Subject: Crop-spraying drone that also spreads granules

Hello,

We run treatment crews for farm cooperatives. Each crew works from a small trailer and moves field several times a day. We want our own six-rotor agricultural drone that sprays liquid and spreads granules. We need 60 a year.

The payload is 10 kg: 10 litres of liquid, or 10 kg of granules of 2 to 4 mm and 0.7 kg/l or denser. It should spray at least 2 l/min and spread 4 kg/min at full throwing speed. The pilot must be able to change from liquid to granules in the field without tools.

Fully loaded, it must hover for ten minutes on the packs we already own: 12 cells, 44.4 V, 16 Ah, 152 x 195 x 65 mm, 4 kg. For gusts we want total thrust of at least 1.8 times the loaded weight. It must take the 110-015 fan tips with bayonet caps that we stock.

With the rotors turning it must stay inside a 2.2 m circle, because it takes off from the trailer. Between fields one person has to get it into a bay 1.1 m square and 0.9 m high, again without tools. Empty, with its pack, it may weigh 20 kg at most, so that two people can lift it.

The autopilot sets it down at 0.5 m/s, sometimes with a full load. A level landing at that speed must not bend anything. It works in spray mist and fertiliser dust between 0 and 40 °C, and is rinsed every evening. Our mechanics must be able to change a motor without opening the body.

We aim for 6,500 euros each at this volume, tooling included, without pack and charger.

Regards,
Fleet manager

## Design

## What 26 kg in the air asks for

My mass budget is 16.3 kg with the pack, so 26.3 kg loaded. At an estimated 8 g of lift per watt, hover takes 26.3 / 0.008 = 3.3 kW, or 74 A. Using 80% of 16 Ah gives 12.8 / 74 = 0.17 h, just over ten minutes. Mass is therefore the tightest number in the job.

A folding 584 mm propeller on a direct-drive motor should give 90 N. Six give 540 N, against a weight of 258 N. Hover takes 550 W a motor at about 4,400 rpm (461 rad/s), so at most 1.2 N m, or 1.3 at the 28.5 kg drawn, against 1.3 N m rated; the motors' heating is to be tested.

The load cases are:

- 90 N at the end of each arm
- a yaw command of 20 N up on one rotor and down on its neighbour
- touchdown at 0.5 m/s, which is 26.3 x 0.5² / 2 = 3.3 J

## Getting 2 m of rotors into a 1.1 m bay

The motors stand 700 mm from the centre and from each other. Tips clear by 116 mm, and the span is 1,984 mm.

| Choice | Alternative | Why it loses |
|---|---|---|
| Three forked spokes, two arms on each | Six radial arms hinged at a 180 mm hub | A 520 mm arm loads its hinge with 90 x 0.52 = 47 N m, against 34 N m here |
| Laser-cut aluminium plates | Carbon plates | Dearer sheet; aluminium also cools the speed controllers |
| Carbon arm tubes | Aluminium tubes, same section | 134 g against 77 g each, 0.34 kg in all |
| One hopper for both loads | Two exchangeable tanks | A second tank and set of mounts to pay for, and a swap in the field |
| Separate liquid plug and granule gate | One valve for both | Granules would grind its seal |

Each arm pivots 416 mm out and swings 54°. Folded, the motor axes of neighbouring spokes are 83 mm apart, which leaves 9 mm between the 74 mm motors. The aircraft then fits a circle of about 980 mm.

## A star that must not twist

The two rotors of a spoke turn opposite ways, so yaw twists it: 2 x 20 N x 0.35 m = 14 N m. Two loose plates would resist that poorly. Six side strips and three webs close the star into a box 36 mm deep inside. Each lower flange has two rivets and each upper one two M4 screws, 16 mm apart, because on a single fastener it could turn.

## The fold carries the thrust, the lock does not

At full thrust the pivot sees 90 N x 0.381 m = 34 N m. Two flanged bushes 28 mm apart take it as 1.2 kN each, or 1,210 / (8 x 7.5) = 20 MPa. Where the 30 x 27 tube leaves the knuckle's spigot, it sees 90 x 319 / 912 = 31 MPa.

Each rotor turns the way its arm folds, so its reaction presses the arm on the open stop. A sprung pin in the collar rises into the upper plate and holds the arm on the ground. Pressing its red button 3.5 mm frees the arm. The blades must be folded back first.

## One hopper, two ways out

The hopper encloses about 20 litres, some 17 of them below the filler's lip. Ten kilograms at 0.7 kg/l need 14.3. A tick on the wall marks 10 litres of liquid.

An acetal plug with an O-ring closes the 42 mm throat against liquid. For granules the pilot opens the cap, lifts out the strainer and draws the plug through the 104 mm filler. Granules then meet the gate, a steel shutter running 0.5 mm under the hood. It closes under a rubber lip that gives way to a caught granule.

Liquid goes through a strainer, filter, pump and flow meter to four nozzles of 0.6 l/min under the arms of the two rear spokes.

## Throwing four kilograms a minute

The disc has a radius of 100 mm and turns at 1,000 rpm, so its rim runs at 10.5 m/s. At 4 kg/min the granules brake it with 0.067 kg/s x 10.5 x 0.1 = 0.07 N m. The gear motor is rated at 0.08. The vanes pass 5 mm under the hood's rim, more than a granule.

The shutter touches only granules. A 0.26 m column at 1 kg/l presses on its 42 x 37 mm opening with 4 N, which at 65 mm drags with at most 0.26 of the servo's 0.65 N m. What a caught granule adds is to be tested.

## Landing on springy skid ends

The feet sit outside the legs, so the skid ends bend at touchdown. Each is a 12 x 3 tube with 98 mm from leg to foot centre. In 7075 it yields at 500 x 159 / 98 = 811 N, having stored 1.5 J. Its share of the landing is 0.8 J. The same tube in 6061 would store only 0.35 J and leave the rest to the foam, so it loses.

The hoops are clamped under the frame, with no hole where they bend most.

## Making sixty a year

At this volume the price leaves no room for injection moulds. Only the hopper, canopy and feet get simple tools.

| Pieces | Material | Process and what it asks |
|---|---|---|
| Frame plates, hopper plate | 6061-T6, 2 mm | Laser; hopper plate's ears bent; frame plates' edges broken on the router; anodised |
| Strips, webs, battery tray | 5052-H32, 1.5 mm | Laser and brake; relief slots beside wall flanges |
| Posts, buttons | 6061-T6 | Turned |
| Pivot sleeves, lock pins | 303 stainless | Turned |
| Knuckles, collars, motor mounts, leg clamps, nozzle stems | 6061-T6 | Milled; knuckles turned first |
| Leg hoops | 6061 tube, 16 x 1.5 | Bent in T4, aged to T6 |
| Skids; braces and stay | 7075-T6; 6061-T6 tube | Sawn |
| Hood, disc, deflector, tees, clips, mast | PA12 | Printed; no draft or tools |
| Hopper | HDPE | Rotomoulded; round corners |
| Canopy | ASA | Vacuum-formed; 3° draft |
| Valve body, sump plug | Acetal | Milled, turned |
| Shutter; stirrer | 304 stainless | Laser; bent rod |
| Disc's base plate | Plywood, 9 mm | Routed |
| Feet | Foam | Moulded |

Motors, propellers, arm tubes, controllers, autopilot, pump, servo, gear motor, nozzles and fittings are bought.

## Leads and hoses

The pack feeds a 300 A fuse, an anti-spark plug outside the canopy, and a distribution board between the plates. The phase leads run along the spoke and through a slot in the knuckle, so they bend at the fold. Each set of three ends in a plug inside the arm tube, with spare lead coiled behind it. The 8 mm hoses run under the arms in clips.

## Building and mending

1. The walls are riveted to the lower plate; posts, controllers, board and legs follow.
2. The hopper hangs from the leg clamps, and the gate, pump and disc hang under it.
3. The arms drop over their pivot sleeves, and the upper plate closes the box.
4. Lock buttons, propellers, pack and canopy follow, with the main plug last.

To change a motor, four clamp screws free its mount. The plug then draws out of the tube's end.

## Check against the brief

- **Payload, 10 kg or 10 litres:** met; granules of 0.7 kg/l fit once they are levelled with a scoop through the filler.
- **Spraying, 2 l/min:** met, 2.4 with the stocked tips at 3 bar; 2 l/min needs 3 x (2 / 2.4)² = 2.1 of the pump's 3.5 bar. The make of your bayonet caps, which must match the nozzle bodies, is to be asked.
- **Spreading, 4 kg/min:** throwing takes 0.07 of the motor's 0.08 N m, which leaves little for the stirrer, whose drag must be worked out and may ask for a stronger gear motor; speed under load, steady flow at the part-open gate and even spread are to be tested. With the gate fully open the disc slows.
- **Changeover without tools:** missed as drawn. No step takes a tool, but the plug's knob lies about 0.4 m down through the 104 mm filler, a snug reach for a thick forearm. No arm should enter a hopper wet with spray, so the plug needs a handle up to the filler. Pulled that way it is dragged sideways as much as up, and a plug only 12 mm deep in its throat can jam. The shape of plug and handle, and the handle's room under the strainer, have to be worked out.
- **Ten minutes' hover:** missed as drawn. It is 10.4 by estimate on the mass budget, with almost no reserve; to be tested. Each watt lifts less as the weight grows, so at 18 kg empty it would fall to 9.4 minutes, and the parts drawn add up to about 18.5 kg (pack 4.0, drives 3.1, arms 2.3, frame 2.7, legs 1.3, hopper 1.6, spreader 1.1, spraying 0.8, rest 1.6), which gives 10.4 x (26.3 / 28.5)^1.5 = 9.2. To get back to the budget 2.2 kg must come off, first from frame plates, motor mounts and hopper, whose strength must then be worked out again.
- **Thrust, 1.8 times weight:** 1.9 by estimate at the drawn mass; to be tested. All six at full thrust draw 74 x (540 / 258)^1.5 = 224 A. A 150 A fuse would allow that only briefly, and if it opened in flight the aircraft would fall. The 300 A fuse carries it at 224 / 300 = 75% of its rating, but guards the leads only against a short circuit. At 224 A the 8 AWG silicone leads warm by about 5 K a second, and the plug stands 250 A as a peak. The autopilot must therefore be set to allow full thrust for ten seconds, then hold it to 1.3 times the drawn weight, 363 N, which takes 224 x (363 / 540)^1.5 = 123 A.
- **Customer's pack:** met in size. Full thrust draws 224 / 16 = 14 C, and you have yet to tell us what your packs allow; the mechanics first give each pack its own fuse and main plug, from a kit that we supply.
- **2.2 m circle:** met, 1.98 m.
- **Bay:** its size is met, within a 0.98 m circle and about 0.77 m high. How one person gets 18.5 kg into it is still to be settled, once we know the height of its floor.
- **20 kg empty:** about 18.5 kg by estimate as drawn; to be weighed.
- **Landing at 0.5 m/s:** the skids hold on four level feet with the rotors still lifting; the whole gear is to be drop-tested. The hoops may bend first: without the stay's help they yield beside the clamps at 240 x 227 / 161 = 338 N a leg. Their load has to be worked out, and their tube thickened if it is more. By the sum above, the skids begin to take a set at about 0.65 m/s with the drawn mass.
- **Mist, dust, rinsing, 0 to 40 °C:** to be tested. The boards are to be lacquered before they are fitted, all but their plugs; the lower plate's windows are covered.
- **Motor change:** met.
- **6,500 euros:** not costed; it must be before release. Laser-cut aluminium, printing and the rotomoulded hopper serve it.

Two further weak spots stay open. The hopper has no baffle, and the arm lock has no second catch. Sloshing and the load on a lone lock pin need their own sums, and a baffle or catch must be drawn if these ask for it. The tick alone can't prevent overfilling, which would overload the motors in flight, so the autopilot must be set to break off a take-off that needs more throttle than a weighed full load. What it must allow for warm air and a tired pack is to be found by trial.

The lighter parts and the plug handle are not yet in the model that follows. Both hold up its release.

design.py (build123d, millimetres) builds the pieces and their assembly, and ends with product, the parts list, where each made piece names the folder of its shop programs. Its other words: bodies: what moves as one, the first standing still; joins: how the copies of a body hold; joints: a tree, each at 0 in the pose drawn; stops: copies that meet at the end of a range; springs: their two ends; cables: drawn only; order: each copy with the way it comes from, and how far; show: about six seconds of the product at work; carries: the load of its use; yearly: how many are made in a year; spec: the ratings, loads, sizes and flows of such a product; drives: what moves each axis; tools: tool points with their payload; balances: it walks, flies, swims or balances. Part 1 of 4:

FILE: design.py
"""Six-rotor crop sprayer with a hopper and a granule spreader. Front is -y, the floor is z = 0."""

import functools
import math

from build123d import *


# Threads
PITCH = {3: 0.5, 4: 0.7, 5: 0.8, 6: 1.0}
CLEAR = {3: 3.4, 4: 4.5, 5: 5.5, 6: 6.6}
CLINCH_HOLE = {3: 4.2, 4: 5.4}
RIVET_D, RIVET_HOLE = 4, 4.1
WASHER = {3: (9, 3.2, 0.8), 4: (12, 4.3, 1)}  # ISO 7093
PORT_D, PORT_PITCH, PORT_CORE, PORT_TAP, PORT_STUD = 9.73, 0.907, 8.8, 8, 6  # G1/8, ISO 228
HOSE_D = 8

# Centre frame. u runs out along a spoke, v across it.
SPOKES, GAPS = (-90, 30, 150), (-30, 90, 210)
ARM_Z, FRAME_GAP, PLATE_T = 633, 36, 2
FLOOR_Z, ROOF_Z = ARM_Z - FRAME_GAP / 2, ARM_Z + FRAME_GAP / 2  # the plates' inner faces
BELLY_Z, DECK_Z = FLOOR_Z - PLATE_T, ROOF_Z + PLATE_T  # and their outer ones
LOWER_HUB_R, UPPER_HUB_R = 180, 158
SCALLOP_U, SCALLOP_R, WAIST_HALF = 290, 200, 31
SCALLOP_AT = (SCALLOP_U, WAIST_HALF + SCALLOP_R)
SCALLOP_FROM, SCALLOP_TO = -40, 24
FORK_TIP, FORK_HEEL, FORK_R = (471, 72), (404, 90), 8
WINDOW = [(68, -18), (128, -58), (128, 58), (68, 18)]
WINDOW_R, WINDOW_GAPS = 10, (-30, 210)
COVER_T, COVER_LAP, COVER_HOLE_U = 2, 4, 104  # keeps spray out of the hub
STRIP_T, STRIP_R, STRIP_FACETS, STRIP_TURN, STRIP_MID, STRIP_H = 1.5, 205.5, 5, 12, -10, 35.8
# Strips and webs are riveted to the lower plate and screwed to the upper one, and make a closed box of the star
FLANGE_W, FLANGE_L, FLANGE_HOLE_AT, FLANGE_R, FLANGE_RELIEF, FLANGE_FACETS = 30, 16.5, 9.5, 3, (3, 6), (-2, 0, 2)
FLANGE_HOLES = (-8, 8)  # two fasteners along each flange keep it from turning and twisting its wall
WEB_U, WEB_FLANGE_V, WEB_NOTCH = 137.5, 70, (84, 6)  # behind the canopy's skirt
POST_D, STOP_D, POST_TAP, END_CHAMFER, LEAD_IN = 8, 10, 12, 0.4, 0.6
PLATE_BREAK = 0.3  # both edges of the plates' outlines, windows and slots, where hands, leads and straps pass
ROOT_POST, TRAY_POSTS = (190, 36), [(46, -92), (30, 66)]

# Arm. x runs from the fold's pivot to the motor.
ARMS = [(spoke, side) for spoke in SPOKES for side in (-1, 1)]
SPRAY_ARMS = (3, 4, 5, 6)
PIVOT_U, PIVOT_V, SPLAY, FOLD, ARM_L = 415.5, 20, 60, 54, 381
TUBE_D, TUBE_BORE, TUBE_FROM, TUBE_PAST = 30, 27, 26, 14
SLEEVE_D, BUSH_BORE, BUSH_D, BUSH_L, BUSH_FLANGE, BUSH_T, BUSH_PRESS = 7.95, 8, 10, 7.5, 15, 1, 0.08  # they bear the thrust
KNUCKLE_R, KNUCKLE_FLAT, SPIGOT_D, SPIGOT_TO, SPIGOT_LEAD = 19, 16.9, 26.75, 62, 0.8
KNUCKLE_BORE, KNUCKLE_BORE_FROM, WIRE_SLOT, WIRE_SLOT_TO = 22, 14, 14, 19
COLLAR_X, COLLAR_L, COLLAR_H, COLLAR_NOSE, COLLAR_BACK, COLLAR_R = 40, 20, 35, 31, 18, 3
EAR_TO, EAR_H, EAR_SCREW, SLIT = 29, 18, 24.5, 2
CLOCK_PIN, SADDLE_PIN_X = (3, 6), -22  # pins through the tube's wall set knuckle, collar and motor upright
LOCK_Y, LOCK_BORE, LOCK_FLOOR, LOCK_TRAVEL, LOCK_DRAIN = 23, 10, -10.5, 3.5, 3
PIN_GUIDE, PIN_LOCK, PIN_STEM, PIN_TAIL = 9.9, 7.9, 4, 6.5
PIN_SEAT, PIN_STEP, PIN_TAP, PIN_DRILL = 4, 20.5, 7, 9
PIN_KEY, KEY_HOLE = (2, 2.5, 4), 4  # a key through the lower plate holds the pin while its button is turned
BUTTON_D, BUTTON_Z, BUTTON_H, BUTTON_STUD, BUTTON_RELIEF = 12, 24.5, 4, 6, (2.3, 1)  # with button and pivot screws out, the arm slides off half folded
LOCK_HOLE, LOCK_SLOT = 8.2, 4.6
SPRING_D, SPRING_WIRE, SPRING_FREE, SPRING_COILS = 9, 0.8, 22, 6
OPEN_STOP_X, FOLD_STOP_X = 61, 36
CLIP_X, CLIP_W, CLIP_WALL, CLIP_PLAY, HOSE_DROP = (146, 286), 8, 2.5, 0.3, 40

# Motor mount, motor, propeller and nozzle. The origin is where the motor's axis crosses the tube's.
MOUNT_R, MOUNT_W, MOUNT_CORNER, MOUNT_SPLIT, SADDLE_TOP, CAP_BOTTOM, CAP_ROUND = 28, 46, 12, 0.5, 24, 22, 8
WAIST_R, WAIST_Y = 7, 27.5
CLAMP_PITCH, CLAMP_SEAT, CLAMP_CBORE, CLAMP_TAP, CLAMP_DRILL = (22, 37.2), 8, 6, 10, 12.5
MOTOR_PCD, MOTOR_SEAT, MOTOR_CBORE = 32, 18, 7.5  # four M4, the 62 mm motors' pattern
LEAD_X, LEAD_WAY, LEAD_WAY_X, LEAD_WAY_R = 20.5, (13, 12), 18.5, 3.5
STEM_SEAT, STEM_CBORE = 18.2, 10
MOTOR_D, MOTOR_H, MOTOR_BASE_H, TOWER_D, SHAFT_D = 74, 38, 8, 28, 12
STATOR_D, STATOR_H, STATOR_Z, SLOTS, MAGNETS = 62, 15, 13, 24, 28
BEARING_D, BEARING_W, BEARING_Z = 21, 5, (3, 25)  # 6801
PROP_PCD, PROP_PILOT, HUB_H, HUB_PLATE, BLADE_X, ROOT_R, BLADE_PIN = 20, 10, 12, 3, 24, 12, 5
PROP_HEADING, BLADE_SWING, BLADE_STOW = 24, 90, 85
BLADE = [(8, 18, 4.6, 0), (20, 24, 5.2, 0), (42, 40, 5.5, 15), (72, 54, 5, 20), (108, 54, 4.2, 15),
         (156, 46, 3.3, 11), (206, 36, 2.5, 9), (246, 25, 1.8, 8), (268, 11, 1, 7)]  # from the pivot, chord, thickness, pitch angle
STEM_SIZE, STEM_TAP, STEM_DRILL, STEM_PORT_DRILL, STEM_FOOT_DRILL, STEM_WAY = (20, 16, 36), 7.5, 9.5, 12.5, 10, 6
MOTOR_PLUG_D, MOTOR_PLUG_L, MOTOR_PLUG_X = 11.5, 15, -50  # in the tube's end; it passes the lead way and the knuckle
LOOP_FROM, LOOP_TO, LOOP_PITCH, LOOP_R = 90, 270, 48, 13  # spare phase lead, coiled in the tube, lets that plug be drawn out to change a motor

# Legs
TRACK_HALF, SKID_Z, SKID_L, ROD_D, ROD_WALL = 285, 18, 600, 10, 1
SKID_D, SKID_WALL = 12, 3  # thick-walled: its ends carry the feet outside the legs, and spring at touchdown
SKID_CHAMFER, SKID_MOUTH = 0.5, 0.3  # outside, which also leads the tees and feet on, and inside
LEG_Y, LEG_LEAN, LEG_D, LEG_WALL, LEG_TOP, LEG_BEND, LEG_END = 115, 8, 16, 1.5, 583, 45, 8
HOLDER_X, HOLDER_T, HOLDER_R, HOLDER_IN, HOLDER_OUT = 118, 12, 3, 27, 12  # in and out from the hoop's axis
HOLDER_BOLTS, HOLDER_TAP, HOLDER_DRILL = (-16, 5), 11.5, 14
LEG_CLAMP_H, LEG_CLAMP_PITCH, LEG_CLAMP_TAP, LEG_CLAMP_DRILL = 32, 23, 9, 11.5  # the hoop is clamped, with no hole where it bends most
HANGER_IN, HANGER_W, HANGER_BEND, HANGER_OVER, HANGER_RELIEF = 20, 20, 6, 8, 2  # the hopper plate's ears
BRACE_Z, BRACE_END, STAY_Y, STAY_END = 213, 11, 70, 14.5
TEE_D, TEE_SOCKET_D, TEE_PLAY, TEE_SCREW_SEAT = 22, 16, 0.3, 12.5
FOOT_TEE_D, FOOT_TEE_H, FOOT_TEE_SCREW, TEE_L, SOCKET_TO = 24, 40, 28, 22, 29
FOOT_TEE_RISE = 3  # the skid lies low in its tee, which keeps off the ground while foot and skid give
STAY_CLAMP, STAY_SCREWS, STAY_PILOT = (24, 16), 17, 2.3
FOOT_FROM, FOOT_L, FOOT_END_R, FOOT_EDGE = 128, 170, 13, 5

# Hopper. Rows: height, half width, front, rear, corner radius.
TANK_WALL, TANK_BOTTOM, TANK_TOP = 3, 238, 563
TANK = [(TANK_BOTTOM, 62, -88, 0, 25), (262, 64, -100, 10, 32), (365, 145, -130, 182, 100), (TANK_TOP, 145, -130, 182, 100)]
TANK_ROOM = [(241, 59.2, -86.1, -2, 22), (264, 61.8, -97.4, 7.5, 30), (366.3, 142, -127, 179, 97), (560, 142, -127, 179, 97)]
TANK_EDGES = {0: 6, 2: 10, 3: 18}  # row: radius
TANK_CROWN = (160, 180, 4)  # stiffens the top
PANEL, PANEL_Z, PANEL_DEPTH, PANEL_EDGE = [(-2, 212, 76, 24), (22, 140, 48, 14)], 474, 2.5, 4  # rows: behind the front, width, height, corner radius
FILLER_AT, FILLER_TILT, FILLER_D, FILLER_L, FILLER_BORE, FILLER_EDGE = (0, 120, 456), 45, 132, 122, 110, 6  # takes a scoop or a hand
NECK_D, NECK_BORE, NECK_L, NECK_PITCH, NECK_THREAD, NECK_FLANGE = 116, 104, 24, 6, 20, 120
GUSSET, GUSSET_R, GUSSET_H = [(44, -72), (66, -56), (48, -40)], 5, 40
LEVEL_Z, LITRE_RISE, LEVEL_TICKS, TICK, FULL_TICK_L = 437, 12.7, 6, (0.6, 20, 1.5), 80  # a tick a litre up to the rated 10
OUTLET_Y, OUTLET_D, PORT_X, PORT_HOLE, RIVET_NUT_HOLE, RIVET_NUT_HEAD = -45, 48, 39, 16, 6, 1
TANK_BOLTS = [(x, y) for x in (-100, 100) for y in (-80, 0, 85)]
TANK_PLATE_Z = TANK_TOP + RIVET_NUT_HEAD
TANK_PLATE, TANK_PLATE_Y, TANK_PLATE_R, TANK_PLATE_WINDOW = (300, 276), -7, 30, (170, 190)

# Valve body under the hopper, about the outlet's axis
VALVE_SLAB, VALVE_SLAB_R, VALVE_T, THROAT_D = (112, 64), 12, 19, 42
VALVE_Z = TANK_BOTTOM - VALVE_T
VALVE_BOLTS, VALVE_HEAD_ROOM = (88, 44), (10, RIVET_NUT_HEAD)
GASKET_W, GASKET_T, GASKET_POCKET, GASKET_PLAY = 6, 5, 3.3, 0.25  # squeezed 34%, softly enough for the hopper's floor
SEAT_Z = VALVE_T - GASKET_POCKET
DRAIN_Z, DRAIN_DRILL, DRAIN_WAY = 7.8, 9.5, 3.5
# The sump plug holds back the liquid. It is drawn out through the filler for granules, so they never meet a seal
PLUG_D, PLUG_L, PLUG_FLANGE, PLUG_NECK, PLUG_KNOB, PLUG_LIFT = 41.8, 12, (46, 4), (14, 24), (30, 6), 45
PLUG_RING, PLUG_GROOVE, PLUG_FREE = (36, 3), (36.9, 4), 9  # squeezed 15%, until the plug is drawn this far

# Spreader, about the disc's axis
DISC_Y, DISC_Z, DISC_R, DISC_T, VANES, VANE_T, VANE_H = -68, 155, 100, 3, 8, 2, 10  # 4 mm granules pass between vanes and hood
DISC_BOSS, VANE_FROM, STIRRER_SCREW_Z = (16, 16), 14, 9.5
DISC_HUB, SET_SCREW_Z, NUT_SLOT, NUT_SLOT_TO = (20, 6.5), -2.5, (5.8, 2.7, 7.3), 6.8
ROUND_PLATE_D, ROUND_PLATE_T, ROUND_PLATE_Z = 256, 9, 138
HOOD_Z = 189
HOOD_R, HOOD_H, HOOD_WALL, HOOD_EAR, COLUMN_D, COLUMN_SEAT = 98, 19, 2.5, (16, 6), 13, 11
SPREADER_POST_R, SPREADER_POSTS, EAR_SINK = 116, (20, 95, 225), 2.5
DEFLECTOR_FROM, DEFLECTOR_ARC, DEFLECTOR_H, DEFLECTOR_T, DEFLECTOR_FOOT, DEFLECTOR_SCREWS, DEFLECTOR_BOSS = 125, 80, 98, 2.5, 22, (138, 190), (11, 14)
GEARBOX_D, GEARBOX_L, CAN_D, CAN_L, GEAR_PCD, GEAR_SHAFT, GEAR_FLAT, GEAR_SHAFT_L, GEAR_BOSS = 37, 26, 31, 53, 31, 6, 5.5, 21, (12, 6)
GEAR_TAP, WASHER_SINK = 3.5, (10, WASHER[3][2])  # the motor's screws enter 3, short of its gears
MOTOR_LEAD_HOLE, LEAD_GROOVE = (-8, 26, 10), 3  # the lead lies sunk, clear of the disc
DISC_PLUG, DISC_PLUG_AT = (20, 16, 13), (117, 33)
SERVO_CASE, SERVO_EARS, SERVO_EAR_T, SERVO_HOLES, SERVO_UP, SERVO_AXIS, SERVO_COLLAR = (40.4, 20, 36.7), 54.5, 2.5, (49.5, 10), 10, 10.1, 1.6
SERVO_SHAFT, HORN_D, HORN_T, HORN_FACE, HORN_PCD = 5.9, 20, 4, 16.9, 14  # the standard 25-tooth disc horn
SERVO_Y, SERVO_Z, SERVO_BOSS = -104, 193.5, (8, 11.5)
# Gate, about the servo's axis: a shutter under a 43 x 37 opening, ten 4 mm granules across
GATE_FROM, GATE_OPEN, GATE_GAP, GATE_WALL, GATE_ROOF = 43, 68, 0.5, 6, (18, 3)
SHUTTER_T, SHUTTER_R, SHUTTER_W, SHUTTER_HUB, SHUTTER_SLOT = 1.5, 86, 52, 12, 8
SHUTTER_TOP = SERVO_Z - HORN_FACE
LIP_T, LIP_X, LIP_SHOULDER, LIP_PLAY = 2, -22.5, (48, 20), 0.3  # the shutter closes under rubber, which gives way to a caught granule
STIRRER_D, STIRRER_FOOT, STIRRER_STEM, STIRRER_BEND, STIRRER_TURN, STIRRER_FINGER = 6, 5.5, 22, 9, 60, 8  # passes the walls by two granules
PUMP_AT, PUMP_FROM, PUMP_TO, PUMP_W, PUMP_AXIS, PUMP_FEET, PUMP_TAP = (0, 34, HOOD_Z), -67, 56, 52, 29, (50, 36), 8
PUMP_INLET, PUMP_OUTLET, PUMP_OUTLET_TURN = (-12, 15), (41, 42), 130
ELBOW_H, ELBOW_REACH, FITTING_H = 15, 21.5, 18.5
FILTER_D, FILTER_FROM, FILTER_TO, FILTER_CAP = 20, -8, 42, (23, 10)  # before the pump; its screen comes out sideways

# Canopy. Facets: heading, distance and height of the lower edge, lean.
RIM_Z = FLOOR_Z + 0.5
CANOPY_R, CANOPY_DRAFT, CANOPY_WALL, CANOPY_EDGE, CANOPY_TOP, CANOPY_RAKE = 176, 3, 1.5, 8, 756, 8
FACETS = [(-90, 170, 672, 24), (-45, 172, 676, 21), (-135, 172, 676, 21), (0, 172, 666, 44), (180, 172, 666, 44),
          (45, 172, 660, 41), (135, 172, 660, 41), (90, 172, 660, 36)]  # the rear ones
WELLS, WELL_R, WELL_DRAFT = [(148, -45), (148, -135), (132, 45), (132, 135)], 10, 3
STUD_FLANGE, STUD_NECK, STUD_BALL, STUD_HOLE, STUD_GROMMET = (11, 1), 7, 8.5, 10, (14, 2)  # the canopy pulls off its ball studs by hand
WELL_Z = DECK_Z + FRAME_GAP + STUD_FLANGE[1] + STUD_GROMMET[1] + CANOPY_WALL
KNOB_Y, LEAD_NOTCH_D, LEAD_NOTCH_Z = 30, 20, DECK_Z + 7
VENTS, VENT_Z, VENT_HOLE = (-24, -11), 659, 4  # for the barometer
NOTCH_R, NOTCH_W, NOTCH_ARC, NOTCH_TOP = 183, 50, 40, DECK_Z + 3  # their tops clear the flange screws

# Equipment under the canopy and between the plates
VOLTS = 44.4
BATTERY, BATTERY_Y, TRAY_T, TRAY_W, TRAY_LIP, TRAY_PLAY, PAD_T = (152, 195, 65), -17.5, 1.5, 110, 15, 1.5, 4
TRAY_WINDOW = (76, 130)  # the power board and its screws are reached through it
BATTERY_Z = DECK_Z + TRAY_T + PAD_T
STRAP_Y, STRAP_W, STRAP_T = (-65, 30), 20, 1.2
SOCKET_U, SOCKET, SOCKET_SCREWS, SOCKET_FLANGE = 215, (26, 14), 38, 5  # outside the canopy, on the right rear spoke
MAIN_LEAD_X, MAIN_LEAD_Z = 6, DECK_Z + 47
FUSE, FUSE_X = (24, 16, 22), 13
GROMMETS, GROMMET_HOLE = [(100, -68), (-100, -68)], 25
AUTOPILOT_AT, AUTOPILOT, DAMPER_T = (108, -8), (46, 66, 18), 3
POWER_MODULE_AT, POWER_MODULE = (112, 62), (24, 32, 12)
RECEIVER_AT, RECEIVER = (44, -134), (34, 22, 12)
GNSS_U, GNSS = 255, (34, 13)  # on the left rear spoke, above the pack and away from its leads
MAST_H, MAST_D, MAST_BORE, MAST_T, MAST_FOOT, MAST_SCREWS = 84, 12, 6, 4, (54, 14), 44
MAST_HOLE, MAST_PLAY = 10, 0.4  # a spigot lines the deck's hole for the lead
ESC_AT, ESC, ESC_SCREWS = (106, 18), (80, 32, 18), 60
BOARD_T, BOARD_SPACER, BOARD_HOLE = 1.6, 6, 3.2
POWER_BOARD_R, POWER_BOARD_HOLES, BATTERY_PAD, BATTERY_WIRE_HOLE = 47, 38, (9, 18), 5
ESC_PLUG_U, ESC_PLUG_V, ESC_PLUG_PITCH, ESC_LEAD_U = 52, 10, 7.2, 120  # mouths of the XT60 sockets, two toward each gap
BRANCH_PLUGS = [(-14, -21), (14, -21)]
SPRAY_BOARD_AT, SPRAY_BOARD, SPRAY_BOARD_HOLES = (-109, 6), (56, 108), (47, 99)
SPRAY_PLUGS = {"supply": (10, -47), "pump": (-6, -47), "disc": (-22, -36), "servo": (-22, 6), "flow": (-22, 19), "level": (-22, 32), "link": (-9, 49)}

# Under the belly
METER_Y, MAIN_TEE_AT, RISER_X, LINE_DROP, INLINE_SCREWS, INLINE_TAP = 88, (-55, 20), 88, 13, 20, 7  # every hose here has a bend
METER_L, METER_D, TEE_REACH, TEE_LUG, SPOKE_TEE_U = 48, 22, 23, 11, 372
RADIO_AT, RADIO = (156, 204), (44, 24, 14)
AERIAL_AT, NOSE_AERIAL_U = (130, -134), 375

# Cable ties through pairs of slots; width and height of each bundle
TIE_W, TIE_T, TIE_SLOT = 2.5, 1, (2.4, 4)
SPOKE_TIE, SPOKE_TIE_U = (23, 3.2), 330
LOOM_TIE, LOOM_X, LOOM_TIE_Y = (18, 4.4), -90, (0, 110)
HOOD_TIE, HOOD_TIE_AT = (4, 4.4), (76, -95)

UP, DOWN = (Align.CENTER, Align.CENTER, Align.MIN), (Align.CENTER, Align.CENTER, Align.MAX)
OUTWARD = (Align.MIN, Align.CENTER, Align.CENTER)
CUT = Mode.SUBTRACT
FLIP = Rot(180, 0, 0)


def tan(degrees):
    return math.tan(math.radians(degrees))


def polar(r, angle, about=(0, 0)):
    return about[0] + r * math.cos(math.radians(angle)), about[1] + r * math.sin(math.radians(angle))


def turned(point, angle, about=(0, 0)):
    return polar(point[1], angle + 90, polar(point[0], angle, about))


def at_each_arm(point):
    """A point (u, v) of a spoke's half, on both sides of all three spokes."""
    return [turned((point[0], side * point[1]), spoke) for spoke, side in ARMS]


def corners(pitch, about=(0, 0)):
    return [(about[0] + i * pitch[0] / 2, about[1] + j * pitch[1] / 2) for i in (-1, 1) for j in (-1, 1)]


def on_circle(d, count=4, start=45):
    return [polar(d / 2, start + 360 * k / count) for k in range(count)]


def half_section(*points):
    """The outline (radius, z) of a round piece, ready to revolve about Z."""
    with BuildSketch(Plane.XZ) as section:
        with BuildLine():
            Polyline(*points, close=True)
        make_face()
    return section.sketch


def tapped_hole(d, core, thread, drill):
    """A blind thread from z = 0 down, with its core hole and the drill's point."""
    with BuildPart() as hole:
        revolve(half_section((0, 0), (d / 2, 0), (d / 2, -thread), (core / 2, -thread), (core / 2, -drill), (0, -drill - core / 2 / tan(59))), Axis.Z)
    return hole.part


def lead_in(d, size=LEAD_IN):
    """The chamfer of a bore whose mouth is at z = 0."""
    with BuildPart() as cone:
        Cone(d / 2, d / 2 + size, size, align=DOWN)
    return cone.part


def tie_slots(bundle):
    """The two slots beside a bundle that runs along Y."""
    with BuildSketch() as slots:
        with GridLocations(bundle[0] + TIE_SLOT[0], 0, 2, 1):
            RectangleRounded(*TIE_SLOT, 0.8)
    return slots.sketch


PIVOT = (PIVOT_U, PIVOT_V)
OPEN_STOP = turned((OPEN_STOP_X, -(TUBE_D + STOP_D) / 2), SPLAY, PIVOT)
FOLD_STOP = turned((FOLD_STOP_X, EAR_TO + STOP_D / 2), SPLAY + FOLD, PIVOT)
LOCK_R, LOCK_ANGLE = math.hypot(COLLAR_X, LOCK_Y), SPLAY - math.degrees(math.atan2(LOCK_Y, COLLAR_X))
STOP_POSTS = at_each_arm(OPEN_STOP) + at_each_arm(FOLD_STOP)
SPOKE_POSTS = at_each_arm(ROOT_POST)
TRAY_BOLTS = [(way * x, y) for x, y in TRAY_POSTS for way in (-1, 1)]
FRAME_POSTS = STOP_POSTS + SPOKE_POSTS + TRAY_BOLTS
LOCK_KEYS = at_each_arm(polar(LOCK_R, LOCK_ANGLE, PIVOT))
FLANGE_BOLTS = [*(xy for facet in FLANGE_FACETS for along in FLANGE_HOLES
                  for xy in at_each_arm(turned((STRIP_R - STRIP_T + FLANGE_HOLE_AT, along), STRIP_MID + facet * STRIP_TURN - 90, SCALLOP_AT))),
                *(turned((WEB_U - FLANGE_HOLE_AT, way * WEB_FLANGE_V + along), gap) for gap in GAPS for way in (-1, 1) for along in FLANGE_HOLES)]
COVER_HOLES = [polar(COVER_HOLE_U, gap) for gap in WINDOW_GAPS]
DECK_POSTS = [polar(*well) for well in WELLS]
LEG_BOLTS = [xy for out in HOLDER_BOLTS for xy in corners((2 * HOLDER_X, 2 * (LEG_Y + out)))]
ESC_BOLTS = [xy for way in (-1, 1) for xy in at_each_arm((ESC_AT[0] + way * ESC_SCREWS / 2, ESC_AT[1]))]
POWER_BOARD_BOLTS = [polar(POWER_BOARD_HOLES, spoke) for spoke in SPOKES]
SPRAY_BOARD_BOLTS = corners(SPRAY_BOARD_HOLES, SPRAY_BOARD_AT)
SOCKET_BOLTS = [polar(SOCKET_U + way * SOCKET_SCREWS / 2, SPOKES[1]) for way in (-1, 1)]
MAST_BOLTS = [polar(GNSS_U + way * MAST_SCREWS / 2, SPOKES[2]) for way in (-1, 1)]
BELLY_BOLTS = [*((way * INLINE_SCREWS / 2, METER_Y) for way in (-1, 1)),
               *(polar(RADIO_AT[0] + way * INLINE_SCREWS / 2, RADIO_AT[1]) for way in (-1, 1)),
               (MAIN_TEE_AT[0], MAIN_TEE_AT[1] - TEE_LUG), *(polar(SPOKE_TEE_U + TEE_LUG, spoke) for spoke in SPOKES[1:])]
NOSE_AERIAL_AT = polar(NOSE_AERIAL_U, SPOKES[0])
SPREADER_POST_AT = [polar(SPREADER_POST_R, angle) for angle in SPREADER_POSTS]
DEFLECTOR_BOLTS = [polar(SPREADER_POST_R, angle) for angle in DEFLECTOR_SCREWS]
SERVO_MID = SERVO_AXIS - SERVO_CASE[0] / 2
FILLER = Plane(FILLER_AT, x_dir=(1, 0, 0), z_dir=(0, *polar(1, FILLER_TILT)))
KNOB_SEAT = Plane((0, KNOB_Y, CANOPY_TOP - RIM_Z - KNOB_Y * tan(CANOPY_RAKE)), x_dir=(1, 0, 0), z_dir=(0, tan(CANOPY_RAKE), 1))
VENT_SEATS = [Plane((*polar(CANOPY_R - (VENT_Z - RIM_Z) * tan(CANOPY_DRAFT), angle), VENT_Z - RIM_Z), z_dir=(*polar(1, angle), tan(CANOPY_DRAFT)))
              for angle in VENTS]
LEAD_NOTCH = Plane((*polar(CANOPY_R, SPOKES[1]), LEAD_NOTCH_Z - RIM_Z), z_dir=(*polar(1, SPOKES[1]), 0))
HANGER_X, HANGER_Y = HOLDER_X + HOLDER_T / 2, LEG_Y - HANGER_IN
PORTS = [(way * PORT_X, 0) for way in (1, -1)]  # suction on the right, empty sensor on the left


# ---------------------------------------------------------------- centre frame

def star_outline(hub_r):
    """The hub with its three forked spokes, and the holes that both plates share."""
    heel, waist, root = (polar(SCALLOP_R, angle - 90, SCALLOP_AT) for angle in (SCALLOP_TO, 0, SCALLOP_FROM))
    with BuildSketch() as spoke:
        with BuildLine():
            Polyline((FORK_TIP[0], 0), FORK_TIP, FORK_HEEL, heel)
            ThreePointArc(heel, waist, root)
            Polyline(root, (0, root[1]), (0, 0))
            mirror(about=Plane.XZ)
        make_face()
        fillet([v for v in spoke.vertices() if v.X > SCALLOP_U and abs(v.Y) > 1], FORK_R)
    with BuildSketch() as star:
        Circle(hub_r)
        with PolarLocations(0, len(SPOKES), SPOKES[0]):
            add(spoke.sketch)
        with Locations(*FRAME_POSTS):
            Circle(CLEAR[4] / 2, mode=CUT)
        with Locations(*at_each_arm(PIVOT)):
            Circle(5.2 / 2, mode=CUT)  # close on the pivot screws
    return star.sketch


def window_outline(lap=0):
    with BuildSketch() as window:
        Polygon(*WINDOW, align=None)
        fillet(window.vertices(), WINDOW_R)
        if lap:
            offset(amount=lap)
    return window.sketch


def frame_plate(outline, key_holes=()):
    """All edges are broken but those of the holes that screws, rivets, nuts and grommets cover."""
    with BuildPart() as plate:
        extrude(outline, amount=PLATE_T)
        loops = [wire for face in plate.faces().filter_by(Plane.XY) for wire in face.wires()]
        chamfer([edge for wire in loops if len(wire.edges()) > 1 for edge in wire.edges()], PLATE_BREAK)
        for xy in key_holes:
            with Locations(Pos(*xy, PLATE_T), Pos(*xy) * FLIP):
                add(lead_in(KEY_HOLE, PLATE_BREAK), mode=CUT)
    return plate.part


def lower_plate_outline():
    with BuildSketch() as outline:
        add(star_outline(LOWER_HUB_R))
        fillet([v for v in outline.vertices() if abs(Vector(v).length - LOWER_HUB_R) < 0.01], FORK_R)
        for gap in WINDOW_GAPS:
            add(window_outline(), rotation=gap, mode=CUT)
        with PolarLocations(SPOKE_TIE_U, len(SPOKES), SPOKES[0]):
            add(tie_slots(SPOKE_TIE), rotation=90, mode=CUT)
        with Locations(*[(LOOM_X, y) for y in LOOM_TIE_Y]):
            add(tie_slots(LOOM_TIE), mode=CUT)
        for spots, d in ((LEG_BOLTS, CLEAR[4]), (FLANGE_BOLTS, RIVET_HOLE), (ESC_BOLTS + BELLY_BOLTS, CLEAR[3]),
                         (POWER_BOARD_BOLTS, CLINCH_HOLE[3]), ([NOSE_AERIAL_AT], CLEAR[6]), (LOCK_KEYS, KEY_HOLE)):
            with Locations(*spots):
                Circle(d / 2, mode=CUT)
    return outline.sketch


def make_lower_plate():
    return frame_plate(lower_plate_outline(), LOCK_KEYS)


def make_window_cover():
    with BuildPart() as cover:
        with BuildSketch():
            add(window_outline(COVER_LAP))
            with Locations((COVER_HOLE_U, 0)):
                Circle(GROMMET_HOLE / 2, mode=CUT)
        extrude(amount=COVER_T)
    return cover.part


def upper_plate_outline():
    with BuildSketch() as keyhole:  # the lock's slot, with a hole at the open and at the folded end
        SlotArc(CenterArc(PIVOT, LOCK_R, LOCK_ANGLE, FOLD, mode=Mode.PRIVATE), LOCK_SLOT)
        with Locations(polar(LOCK_R, LOCK_ANGLE, PIVOT), polar(LOCK_R, LOCK_ANGLE + FOLD, PIVOT)):
            Circle(LOCK_HOLE / 2)
        mirror(about=Plane.XZ)
    with BuildSketch() as outline:
        add(star_outline(UPPER_HUB_R))
        with PolarLocations(0, len(SPOKES), SPOKES[0]):
            add(keyhole.sketch, mode=CUT)
        with Locations((0, BATTERY_Y)):
            RectangleRounded(*TRAY_WINDOW, WINDOW_R, mode=CUT)
        with Locations(*[(way * (BATTERY[0] / 2 + 1.5), y) for way in (-1, 1) for y in STRAP_Y]):
            RectangleRounded(3, STRAP_W + 3, 1, mode=CUT)
        with PolarLocations(SOCKET_U, 1, SPOKES[1]):
            RectangleRounded(SOCKET[0] + 0.6, SOCKET[1] + 0.6, 1, mode=CUT)
        for spots, d in ((DECK_POSTS + FLANGE_BOLTS, CLEAR[4]), (GROMMETS, GROMMET_HOLE), (SOCKET_BOLTS, CLEAR[3]),
                         (SPRAY_BOARD_BOLTS + MAST_BOLTS, CLINCH_HOLE[3]), ([polar(GNSS_U, SPOKES[2])], MAST_HOLE)):
            with Locations(*spots):
                Circle(d / 2, mode=CUT)
    return outline.sketch


def make_upper_plate():
    return frame_plate(upper_plate_outline())


def flange_room():
    """What a pair of flanges and their relief slots take from the edges of a wall."""
    width, depth = FLANGE_RELIEF
    with BuildSketch() as room, GridLocations(0, FRAME_GAP, 1, 2):
        Rectangle(FLANGE_W, 4 * STRIP_T)
        with GridLocations(FLANGE_W + width, 0, 2, 1):
            SlotOverall(2 * depth, width, rotation=90)
    return room.sketch


def flange_pair():
    """Bent back from a wall that lies on z = 0: the one at +y takes clinch nuts, the other rivets."""
    outer, inner, tip = FRAME_GAP / 2, FRAME_GAP / 2 - STRIP_T, STRIP_T - FLANGE_L
    with BuildPart() as pair:
        with BuildSketch(Plane.YZ):
            with BuildLine():
                FilletPolyline((-outer, tip), (-outer, STRIP_T), (outer, STRIP_T), (outer, tip), radius=2 * STRIP_T)
                FilletPolyline((-inner, tip), (-inner, 0), (inner, 0), (inner, tip), radius=STRIP_T)
                for way in (-1, 1):
                    Line((way * inner, tip), (way * outer, tip))
            make_face()
        extrude(amount=FLANGE_W / 2, both=True)
        fillet(pair.edges().filter_by(Axis.Y).group_by(Axis.Z)[0], FLANGE_R)
        for way, d in ((1, CLINCH_HOLE[4]), (-1, RIVET_HOLE)):
            with Locations(*[(along, way * outer, STRIP_T - FLANGE_HOLE_AT) for along in FLANGE_HOLES]):
                Cylinder(d / 2, 4 * STRIP_T, rotation=(90, 0, 0), mode=CUT)
    return pair.part


def web_outline():
    with BuildSketch() as outline:
        Rectangle(2 * WEB_FLANGE_V + FLANGE_W, STRIP_H)
        with Locations((0, FRAME_GAP / 2)):
            RectangleRounded(WEB_NOTCH[0], 2 * WEB_NOTCH[1], FLANGE_R, mode=CUT)  # under the deck's nuts and screw heads
    return outline.sketch


def make_hub_web():
    with BuildPart() as web:
        with BuildSketch():
            add(web_outline())
            with GridLocations(2 * WEB_FLANGE_V, 0, 2, 1):
                add(flange_room(), mode=CUT)
        extrude(amount=STRIP_T)
        with GridLocations(2 * WEB_FLANGE_V, 0, 2, 1):
            add(flange_pair())
    return web.part


def make_side_strip():
    """Five flats on an arc about (0, y, STRIP_R), three of them with flanges."""
    def chain(r):
        return [polar(r / math.cos(math.radians(STRIP_TURN / 2)), (k - STRIP_FACETS / 2) * STRIP_TURN - 90, (0, STRIP_R)) for k in range(STRIP_FACETS + 1)]
    outer, inner = chain(STRIP_R), chain(STRIP_R - STRIP_T)
    for end, facet in ((0, -2), (-1, 2)):  # square ends
        inner[end] = polar(STRIP_T, 90 + facet * STRIP_TURN, outer[end])
    with BuildPart() as strip:
        with BuildSketch(Plane.XZ):
            with BuildLine():
                FilletPolyline(*outer, radius=2 * STRIP_T)
                FilletPolyline(*inner, radius=STRIP_T)
                Line(outer[0], inner[0])
                Line(outer[-1], inner[-1])
            make_face()
        extrude(amount=STRIP_H / 2, both=True)
        for facet in FLANGE_FACETS:
            flat = Pos(0, 0, STRIP_R) * Rot(0, facet * STRIP_TURN, 0) * Pos(0, 0, -STRIP_R)
            extrude(flat * flange_room(), amount=2 * STRIP_T, both=True, mode=CUT)
            with Locations(flat):
                add(flange_pair())
    return strip.part


def tapped_post(d, thread):
    with BuildPart() as post:
        Cylinder(d / 2, FRAME_GAP, align=UP)
        chamfer(post.edges().filter_by(GeomType.CIRCLE), END_CHAMFER)
        Cylinder((thread - PITCH[thread]) / 2, FRAME_GAP, align=UP, mode=CUT)
        with Locations((0, 0, 0), (0, 0, FRAME_GAP - POST_TAP)):
            Cylinder(thread / 2, POST_TAP, align=UP, mode=CUT)
    return post.part


def make_post():
    return tapped_post(POST_D, 4)


def make_stop_post():
    return tapped_post(STOP_D, 4)


def make_pivot_sleeve():
    return tapped_post(SLEEVE_D, 5)


def canopy_body(inset, skirt):
    """The faceted dome, its skin moved in by inset, from skirt below the canopy's rim. The rim is z = 0."""
    r = CANOPY_R - inset
    with BuildPart() as dome:
        revolve(half_section((0, -skirt), (r + skirt * tan(CANOPY_DRAFT), -skirt), (r - 170 * tan(CANOPY_DRAFT), 170), (0, 170)), Axis.Z)
        for heading, distance, z, lean in (*FACETS, (90, 0, CANOPY_TOP, 90 - CANOPY_RAKE)):
            out, rise = polar(1, lean)
            normal = Vector(*polar(out, heading), rise)
            split(bisect_by=Plane(Vector(*polar(distance, heading), z - RIM_Z) - normal * inset, z_dir=normal), keep=Keep.BOTTOM)
        fillet([e for e in dome.edges() if e.bounding_box().min.Z > 1], CANOPY_EDGE - inset)
        floor = WELL_Z - RIM_Z - inset
        for distance, heading in WELLS:
            with BuildPart(mode=Mode.PRIVATE) as well:
                for rise in (0, 100):
                    with BuildSketch(Plane.XY.offset(floor + rise)), PolarLocations(distance + 40, 1, heading):
                        SlotCenterToCenter(80, 2 * (WELL_R + inset + rise * tan(WELL_DRAFT)))
                loft()
                fillet(well.faces().sort_by(Axis.Z)[0].edges(), 3 + inset)
            before = dome.part
            add(well.part, mode=CUT)
            fillet(new_edges(before, well.part, combined=dome.part), 4.5 - inset)
    return dome.part


def make_canopy():
    with BuildPart() as canopy:
        add(canopy_body(0, 0))
        add(canopy_body(CANOPY_WALL, 5), mode=CUT)
        with BuildSketch():
            for spoke in SPOKES:
                SlotArc(CenterArc((0, 0), NOTCH_R, spoke - NOTCH_ARC / 2, NOTCH_ARC, mode=Mode.PRIVATE), NOTCH_W)
        extrude(amount=NOTCH_TOP - RIM_Z, mode=CUT)
        with Locations(*[(x, y, WELL_Z - RIM_Z) for x, y in DECK_POSTS]):
            Cylinder(STUD_HOLE / 2, 4 * CANOPY_WALL, mode=CUT)
        for seats, d in (([KNOB_SEAT], CLEAR[4]), (VENT_SEATS, VENT_HOLE), ([LEAD_NOTCH], LEAD_NOTCH_D)):
            with Locations(*seats):
                Cylinder(d / 2, 30, mode=CUT)
    return canopy.part


def make_battery_tray():
    half = BATTERY[1] / 2 + TRAY_PLAY
    with BuildPart() as tray:
        with BuildSketch(Plane.YZ):
            with BuildLine():
                FilletPolyline((-half - TRAY_T, TRAY_LIP), (-half - TRAY_T, 0), (half + TRAY_T, 0), (half + TRAY_T, TRAY_LIP), radius=2 * TRAY_T)
                FilletPolyline((-half, TRAY_LIP), (-half, TRAY_T), (half, TRAY_T), (half, TRAY_LIP), radius=TRAY_T)
                for way in (-1, 1):
                    Line((way * half, TRAY_LIP), (way * (half + TRAY_T), TRAY_LIP))
            make_face()
        extrude(amount=TRAY_W / 2, both=True)
        with BuildSketch():
            RectangleRounded(*TRAY_WINDOW, WINDOW_R)
            with Locations((0, -BATTERY_Y)), Locations(*TRAY_BOLTS):
                Circle(CLEAR[4] / 2)
        extrude(amount=TRAY_T, mode=CUT)
    return tray.part


def make_battery_pad():
    with BuildPart() as pad:
        with BuildSketch():
            RectangleRounded(TRAY_W - 2, BATTERY[1] - 10, 5)
            RectangleRounded(*TRAY_WINDOW, WINDOW_R, mode=CUT)
            with Locations((0, -BATTERY_Y)), Locations(*TRAY_BOLTS):
                Circle(4.5, mode=CUT)
        extrude(amount=PAD_T)
    return pad.part


def make_mast():
    with BuildPart() as mast:
        with BuildSketch():
            SlotOverall(*MAST_FOOT)
            with GridLocations(MAST_SCREWS, 0, 2, 1):
                Circle(CLEAR[3] / 2, mode=CUT)
        extrude(amount=MAST_T)
        with BuildSketch(Plane.XZ):  # a rib each way along the foot
            Polygon((-GNSS[0] / 2, MAST_T), (GNSS[0] / 2, MAST_T), (0, MAST_H / 2), align=None)
        extrude(amount=MAST_T / 2, both=True)
        Cylinder(MAST_D / 2, MAST_H, align=UP)
        with BuildSketch(Plane.XY.offset(MAST_H)):
            Circle(GNSS[0] / 2)
            with GridLocations(0, INLINE_SCREWS, 1, 2):
                Circle(CLEAR[3] / 2, mode=CUT)
        extrude(amount=-MAST_T)
        Cylinder((MAST_HOLE - MAST_PLAY) / 2, MAST_T, align=DOWN)
        chamfer(mast.faces().sort_by(Axis.Z)[0].edges(), LEAD_IN)
        Cylinder(MAST_BORE / 2, 2 * MAST_H, mode=CUT)
    return mast.part


def make_power_board():
    with BuildPart() as board:
        with BuildSketch():
            RegularPolygon(POWER_BOARD_R, 6, major_radius=False)
            for spots, d in ((POWER_BOARD_BOLTS, BOARD_HOLE), ([BATTERY_PAD, (-BATTERY_PAD[0], BATTERY_PAD[1])], BATTERY_WIRE_HOLE)):
                with Locations(*spots):
                    Circle(d / 2, mode=CUT)
        extrude(amount=BOARD_T)
    return board.part


def make_spray_board():
    with BuildPart() as board:
        with BuildSketch():
            Rectangle(*SPRAY_BOARD)
            with GridLocations(*SPRAY_BOARD_HOLES, 2, 2):
                Circle(BOARD_HOLE / 2, mode=CUT)
        extrude(amount=BOARD_T)
    return board.part


# ---------------------------------------------------------------- arms

def make_knuckle():
    neck_x = math.sqrt(KNUCKLE_R ** 2 - (TUBE_D / 2) ** 2)
    with BuildPart() as knuckle:
        with BuildSketch():
            with BuildLine():
                ThreePointArc((-KNUCKLE_R, 0), (0, KNUCKLE_R), (neck_x, TUBE_D / 2))
                Polyline((neck_x, TUBE_D / 2), (TUBE_FROM, TUBE_D / 2), (TUBE_FROM, SPIGOT_D / 2), (SPIGOT_TO - SPIGOT_LEAD, SPIGOT_D / 2),
                         (SPIGOT_TO, SPIGOT_D / 2 - SPIGOT_LEAD), (SPIGOT_TO, KNUCKLE_BORE / 2),
                         (KNUCKLE_BORE_FROM, KNUCKLE_BORE / 2), (KNUCKLE_BORE_FROM, 0), (-KNUCKLE_R, 0))
            make_face()
        revolve(axis=Axis.X)
        with Locations((0, 0, KNUCKLE_FLAT + 5), (0, 0, -KNUCKLE_FLAT - 5)):
            Box(30, 30, 10, mode=CUT)
        with Locations((WIRE_SLOT_TO - 50, 0)):
            Box(50, 50, WIRE_SLOT, align=OUTWARD, mode=CUT)  # the motor leads pass here
        Cylinder(BUSH_D / 2, 2 * KNUCKLE_R, mode=CUT)
        with Locations(Pos(0, 0, KNUCKLE_FLAT), FLIP * Pos(0, 0, KNUCKLE_FLAT)):
            add(lead_in(BUSH_D, END_CHAMFER), mode=CUT)
        with Locations((COLLAR_X, 0)):
            Cylinder(CLOCK_PIN[0] / 2, KNUCKLE_R, align=UP, mode=CUT)
    return knuckle.part


def collar_outline():
    top, ear = COLLAR_H / 2, EAR_H / 2
    with BuildSketch(Plane.YZ) as outline:
        Polygon((-COLLAR_NOSE, -top), (COLLAR_BACK, -top), (COLLAR_BACK, -ear), (EAR_TO, -ear), (EAR_TO, ear),
                (COLLAR_BACK, ear), (COLLAR_BACK, top), (-COLLAR_NOSE, top), align=None)
        fillet([v for v in outline.vertices() if abs(v.Y) > ear + 1], COLLAR_R)
        fillet([v for v in outline.vertices() if abs(v.X - COLLAR_BACK) < 0.1 and abs(v.Y) < ear + 1], COLLAR_R)
    return outline.sketch


def make_collar():
    with BuildPart() as collar:
        extrude(collar_outline(), amount=COLLAR_L / 2, both=True)
        with BuildSketch(Plane.YZ):
            Circle(TUBE_D / 2)
            Rectangle(EAR_TO, SLIT, align=(Align.MIN, Align.CENTER))
        extrude(amount=COLLAR_L / 2, both=True, mode=CUT)
        Cylinder(CLOCK_PIN[0] / 2, COLLAR_H, align=UP, mode=CUT)
        with Locations((0, EAR_SCREW)):
            Cylinder(CLEAR[4] / 2, EAR_H, mode=CUT)
        with Locations((0, -LOCK_Y, LOCK_FLOOR)):
            Cylinder(LOCK_BORE / 2, COLLAR_H, align=UP, mode=CUT)
            Cylinder(LOCK_DRAIN / 2, COLLAR_H, align=DOWN, mode=CUT)
        with Locations((0, -LOCK_Y, COLLAR_H / 2)):
            add(lead_in(LOCK_BORE), mode=CUT)
        with Locations(*[Rot(0, way, 0) * Pos(0, 0, COLLAR_L / 2) for way in (-90, 90)]):
            add(lead_in(TUBE_D), mode=CUT)
    return collar.part


def lock_pin_profile():
    """(radius, z) from the tail to the top."""
    tail, shoulder = LOCK_FLOOR + LOCK_TRAVEL, FRAME_GAP / 2
    return [(0, tail), (PIN_TAIL / 2 - 0.5, tail), (PIN_TAIL / 2, tail + 0.5), (PIN_TAIL / 2, PIN_SEAT),
            (PIN_GUIDE / 2 - 0.3, PIN_SEAT), (PIN_GUIDE / 2, PIN_SEAT + 0.3),
            (PIN_GUIDE / 2, shoulder), (PIN_LOCK / 2, shoulder), (PIN_LOCK / 2, PIN_STEP - 0.5), (PIN_LOCK / 2 - 0.5, PIN_STEP), (0, PIN_STEP)]

def make_lock_pin():
    flats, socket, pilot = PIN_KEY
    with BuildPart() as pin:
        revolve(half_section(*lock_pin_profile()), Axis.Z)
        with Locations((0, 0, PIN_STEP)):
            add(tapped_hole(3, 3 - PITCH[3], PIN_TAP, PIN_DRILL), mode=CUT)
        tail = Plane.XY.offset(LOCK_FLOOR + LOCK_TRAVEL)
        with Locations(tail):
            Cylinder(flats / 2, pilot, align=UP, mode=CUT)
        with BuildSketch(tail):
            RegularPolygon(flats / 2 + 0.025, 6, major_radius=False)
        extrude(amount=socket, mode=CUT)
    return pin.part


def make_lock_button():
    tip, neck, top, r = PIN_STEP - BUTTON_STUD, PIN_STEP - BUTTON_RELIEF[1], BUTTON_Z + BUTTON_H, BUTTON_D / 2
    with BuildPart() as button:
        revolve(half_section((0, tip), (1.5, tip), (1.5, neck), (BUTTON_RELIEF[0] / 2, neck), (BUTTON_RELIEF[0] / 2, PIN_STEP),
                             (PIN_STEM / 2, PIN_STEP), (PIN_STEM / 2, BUTTON_Z), (r, BUTTON_Z), (r, top), (0, top)), Axis.Z)
        rims = button.edges().filter_by(GeomType.CIRCLE)
        chamfer(rims.filter_by(lambda rim: rim.radius > PIN_STEM) + rims.group_by(Axis.Z)[0], END_CHAMFER)
    return button.part


def make_lock_spring():
    return plain_tube(SPRING_D, SPRING_D - 2 * SPRING_WIRE, PIN_SEAT - LOCK_FLOOR)


def mount_outline(waisted=False):
    with BuildSketch() as outline:
        Circle(MOUNT_R)
        Rectangle(3 * MOUNT_R, MOUNT_W, mode=Mode.INTERSECT)
        fillet([v for v in outline.vertices() if abs(v.Y) > 1], MOUNT_CORNER)
        if waisted:
            with Locations((0, WAIST_Y), (0, -WAIST_Y)):
                Circle(WAIST_R, mode=CUT)
    return outline.sketch


def tube_seat():
    with BuildPart() as seat:
        with BuildSketch(Plane.YZ.offset(TUBE_PAST)):
            Circle(TUBE_D / 2)
        extrude(amount=-2 * MOUNT_R)
    return seat.part


def make_motor_saddle():
    with BuildPart() as saddle:
        extrude(Plane.XY.offset(MOUNT_SPLIT) * mount_outline(waisted=True), amount=SADDLE_TOP - MOUNT_SPLIT)
        add(tube_seat(), mode=CUT)
        with BuildSketch(), Locations((LEAD_WAY_X, 0)):
            RectangleRounded(*LEAD_WAY, LEAD_WAY_R)
        extrude(amount=SADDLE_TOP, mode=CUT)
        with Locations((SADDLE_PIN_X, 0)):
            Cylinder(CLOCK_PIN[0] / 2, SADDLE_TOP, align=UP, mode=CUT)
        with Locations(*on_circle(MOTOR_PCD)):
            Cylinder(CLEAR[4] / 2, SADDLE_TOP, align=UP, mode=CUT)
            Cylinder(MOTOR_CBORE / 2, MOTOR_SEAT, align=UP, mode=CUT)
        with Locations(*[Pos(x, y, MOUNT_SPLIT) * FLIP for x, y in corners(CLAMP_PITCH)]):
            add(tapped_hole(3, 3 - PITCH[3], CLAMP_TAP, CLAMP_DRILL), mode=CUT)
    return saddle.part


def make_motor_cap():
    with BuildPart() as cap:
        extrude(Plane.XY.offset(-CAP_BOTTOM) * mount_outline(), amount=CAP_BOTTOM - MOUNT_SPLIT)
        fillet(cap.faces().sort_by(Axis.Z)[0].edges(), CAP_ROUND)
        add(tube_seat(), mode=CUT)
        with GridLocations(*CLAMP_PITCH, 2, 2):
            Cylinder(CLEAR[3] / 2, CAP_BOTTOM, align=DOWN, mode=CUT)
            with Locations((0, 0, -CLAMP_SEAT)):
                Cylinder(CLAMP_CBORE / 2, CAP_BOTTOM, align=DOWN, mode=CUT)
        Cylinder(CLEAR[5] / 2, CAP_BOTTOM, align=DOWN, mode=CUT)  # holds the nozzle; a drain on the front arms
        Cylinder(STEM_CBORE / 2, STEM_SEAT, align=DOWN, mode=CUT)
    return cap.part


def make_nozzle_stem():
    port_z = CAP_BOTTOM - HOSE_DROP
    with BuildPart() as stem:
        Box(*STEM_SIZE, align=DOWN)
        add(tapped_hole(5, 5 - PITCH[5], STEM_TAP, STEM_DRILL), mode=CUT)
        with Locations(Pos(-STEM_SIZE[0] / 2, 0, port_z) * Rot(0, -90, 0)):
            add(tapped_hole(PORT_D, PORT_CORE, PORT_TAP, STEM_PORT_DRILL), mode=CUT)
        with Locations(Pos(0, 0, -STEM_SIZE[2]) * FLIP):
            add(tapped_hole(PORT_D, PORT_CORE, PORT_TAP, STEM_FOOT_DRILL), mode=CUT)
            Cylinder(STEM_WAY / 2, STEM_SIZE[2] + port_z, align=DOWN, mode=CUT)
    return stem.part


def make_hose_clip():
    with BuildPart() as clip:
        with BuildSketch(Plane.YZ):
            Circle(TUBE_D / 2 + CLIP_WALL)
            Rectangle(CLIP_W, HOSE_DROP, align=(Align.CENTER, Align.MAX))
            with Locations((0, -HOSE_DROP)):
                Circle(HOSE_D / 2 + CLIP_WALL)
                Circle(HOSE_D / 2 + 0.4, mode=CUT)
            Circle((TUBE_D + CLIP_PLAY) / 2, mode=CUT)
        extrude(amount=CLIP_W / 2, both=True)
        with Locations(Rot(0, -90, 0) * Pos(0, 0, CLIP_W / 2)):
            add(lead_in(TUBE_D + CLIP_PLAY), mode=CUT)
    return clip.part


# ---------------------------------------------------------------- legs

def leg_x(z):
    return TRACK_HALF - (z - SKID_Z) * tan(LEG_LEAN)


def leg_point(side, along):
    """On a leg's axis, along from the skid."""
    rise, run = polar(along, LEG_LEAN)
    return Vector(side * (TRACK_HALF - run), 0, SKID_Z + rise)


BRACE_ALONG = (BRACE_Z - SKID_Z) / math.cos(math.radians(LEG_LEAN))
BRACE_L, STAY_L = 2 * (LEG_Y - BRACE_END), 2 * (leg_x(BRACE_Z) - STAY_END)
TEE_SCREWS = [Plane(leg_point(side, along), x_dir=(0, 1, 0), z_dir=(side, 0, tan(LEG_LEAN)))  # across the leg, z outward
              for side in (-1, 1) for along in (FOOT_TEE_SCREW, BRACE_ALONG)]


def make_leg_hoop():
    with BuildPart() as hoop:
        with BuildLine() as path:
            FilletPolyline(leg_point(-1, LEG_END), (-leg_x(LEG_TOP), 0, LEG_TOP), (leg_x(LEG_TOP), 0, LEG_TOP), leg_point(1, LEG_END), radius=LEG_BEND)
        with BuildSketch(Plane(leg_point(-1, LEG_END), z_dir=leg_point(-1, 1) - leg_point(-1, 0))):
            Circle(LEG_D / 2)
            Circle(LEG_D / 2 - LEG_WALL, mode=CUT)
        sweep(path=path.line)
        with Locations(*TEE_SCREWS):
            Cylinder(CLEAR[3] / 2, 2 * LEG_D, mode=CUT)
    return hoop.part


HOLDER_H = BELLY_Z - LEG_TOP
HOLDER_SHELF, HOLDER_HEEL = LEG_CLAMP_H / 2 + 2, -MOUNT_SPLIT - LEG_CLAMP_TAP


def holder_outline():
    """About the hoop's axis, x outward and y up: a seat that faces out, under a shelf for the plate."""
    lug, low = -HANGER_OVER, -LEG_CLAMP_H / 2
    with BuildSketch() as outline:
        Polygon((-HOLDER_IN, HOLDER_H), (-HOLDER_IN, lug), (HOLDER_HEEL, lug), (HOLDER_HEEL, low), (-MOUNT_SPLIT, low),
                (-MOUNT_SPLIT, HOLDER_SHELF), (HOLDER_OUT, HOLDER_SHELF), (HOLDER_OUT, HOLDER_H), align=None)
        fillet([v for v in outline.vertices() if v.X < HOLDER_HEEL + 0.1 and low < v.Y < 0 or (v.X, v.Y) == (-MOUNT_SPLIT, HOLDER_SHELF)], HOLDER_R)
        Circle(LEG_D / 2, mode=CUT)
    return outline.sketch


def make_leg_holder():
    with BuildPart() as holder:
        extrude(holder_outline(), amount=HOLDER_T / 2, both=True)
        with Locations((-HANGER_IN, 0)):
            Cylinder(5 / 2, HOLDER_T, mode=CUT)  # M5, for the hopper plate
        with Locations(*[Pos(out, HOLDER_H) * Rot(-90, 0, 0) for out in HOLDER_BOLTS]):
            add(tapped_hole(4, 4 - PITCH[4], HOLDER_TAP, HOLDER_DRILL), mode=CUT)
        with Locations(*[Pos(-MOUNT_SPLIT, way * LEG_CLAMP_PITCH / 2) * Rot(0, 90, 0) for way in (-1, 1)]):
            add(tapped_hole(4, 4 - PITCH[4], LEG_CLAMP_TAP, LEG_CLAMP_DRILL), mode=CUT)
    return holder.part


def leg_saddle_outline():
    with BuildSketch() as outline:
        with Locations((MOUNT_SPLIT, 0)):
            Rectangle(HOLDER_OUT - MOUNT_SPLIT, LEG_CLAMP_H, align=(Align.MIN, Align.CENTER))
        fillet(outline.vertices().group_by(Axis.X)[-1], 1)
        Circle(LEG_D / 2, mode=CUT)
    return outline.sketch


def make_leg_saddle():
    with BuildPart() as saddle:
        extrude(leg_saddle_outline(), amount=HOLDER_T / 2, both=True)
        with GridLocations(0, LEG_CLAMP_PITCH, 1, 2):
            Cylinder(CLEAR[4] / 2, 2 * HOLDER_OUT, rotation=(0, 90, 0), mode=CUT)
    return saddle.part


def plain_tube(d, bore, length, align=UP):
    with BuildPart() as tube:
        Cylinder(d / 2, length, align=align)
        Cylinder(bore / 2, length, align=align, mode=CUT)
    return tube.part


def make_skid():
    with BuildPart() as skid:
        add(plain_tube(SKID_D, SKID_D - 2 * SKID_WALL, SKID_L, Align.CENTER))
        mouths, rims = skid.edges().filter_by(GeomType.CIRCLE).group_by(SortBy.RADIUS)
        chamfer(rims, SKID_CHAMFER)
        chamfer(mouths, SKID_MOUTH)
    return skid.part


def make_side_brace():
    return plain_tube(ROD_D, ROD_D - 2 * ROD_WALL, BRACE_L, Align.CENTER)


def make_cross_stay():
    return plain_tube(ROD_D, ROD_D - 2 * ROD_WALL, STAY_L, Align.CENTER)


def make_foot_tee():
    with BuildPart() as tee:
        with Locations((0, 0, FOOT_TEE_RISE)):
            Cylinder(FOOT_TEE_D / 2, FOOT_TEE_H - FOOT_TEE_RISE, align=UP)
            Cylinder(FOOT_TEE_D / 2 + 0.5, TEE_L + 4, rotation=(90, 0, 0))
        chamfer(tee.faces().sort_by(Axis.Z)[-1].edges(), 1)
        with Locations(Pos(0, 0, FOOT_TEE_SCREW) * Rot(0, 90, 0)):
            Cylinder(4, 2 * TEE_SCREW_SEAT)
            Cylinder(CLEAR[3] / 2, 2 * TEE_SCREW_SEAT, mode=CUT)
        r = (LEG_D + TEE_PLAY) / 2
        revolve(half_section((0, LEG_END), (r, LEG_END), (r, FOOT_TEE_H - 0.8), (r + 0.8, FOOT_TEE_H), (0, FOOT_TEE_H)), Axis.Z, mode=CUT)
        Cylinder((SKID_D + TEE_PLAY) / 2, 2 * TEE_L, rotation=(90, 0, 0), mode=CUT)
    return tee.part


def rod_socket(floor):
    """The blind bore for a 10 mm tube along +Z, with its lead-in."""
    r = (ROD_D + TEE_PLAY) / 2
    with BuildPart() as socket:
        revolve(half_section((0, floor), (r, floor), (r, SOCKET_TO - 0.8), (r + 0.8, SOCKET_TO), (0, SOCKET_TO)), Axis.Z)
    return socket.part


def make_brace_tee():
    with BuildPart() as tee:
        Cylinder(TEE_D / 2, TEE_L)
        chamfer(tee.edges().filter_by(GeomType.CIRCLE), 1)
        with Locations(Rot(-90, 0, 0)):
            Cylinder(TEE_SOCKET_D / 2, SOCKET_TO, align=UP)
            add(rod_socket(BRACE_END), mode=CUT)
        with Locations(Rot(0, 90, 0)):
            Cylinder(4, 2 * TEE_SCREW_SEAT)
            Cylinder(CLEAR[3] / 2, 2 * TEE_SCREW_SEAT, mode=CUT)
        r, end = (LEG_D + TEE_PLAY) / 2, TEE_L / 2
        revolve(half_section((0, -end), (r + 0.8, -end), (r, 0.8 - end), (r, end - 0.8), (r + 0.8, end), (0, end)), Axis.Z, mode=CUT)
    return tee.part


def stay_clamp_half():
    """Lies under a side brace that runs along Y through the origin."""
    with BuildPart() as half:
        with BuildSketch(Plane.XY.offset(-MOUNT_SPLIT)):
            RectangleRounded(*STAY_CLAMP, 3)
        extrude(amount=MOUNT_SPLIT - TEE_SOCKET_D / 2)
        Cylinder(ROD_D / 2, 2 * STAY_CLAMP[1], rotation=(90, 0, 0), mode=CUT)
    return half.part
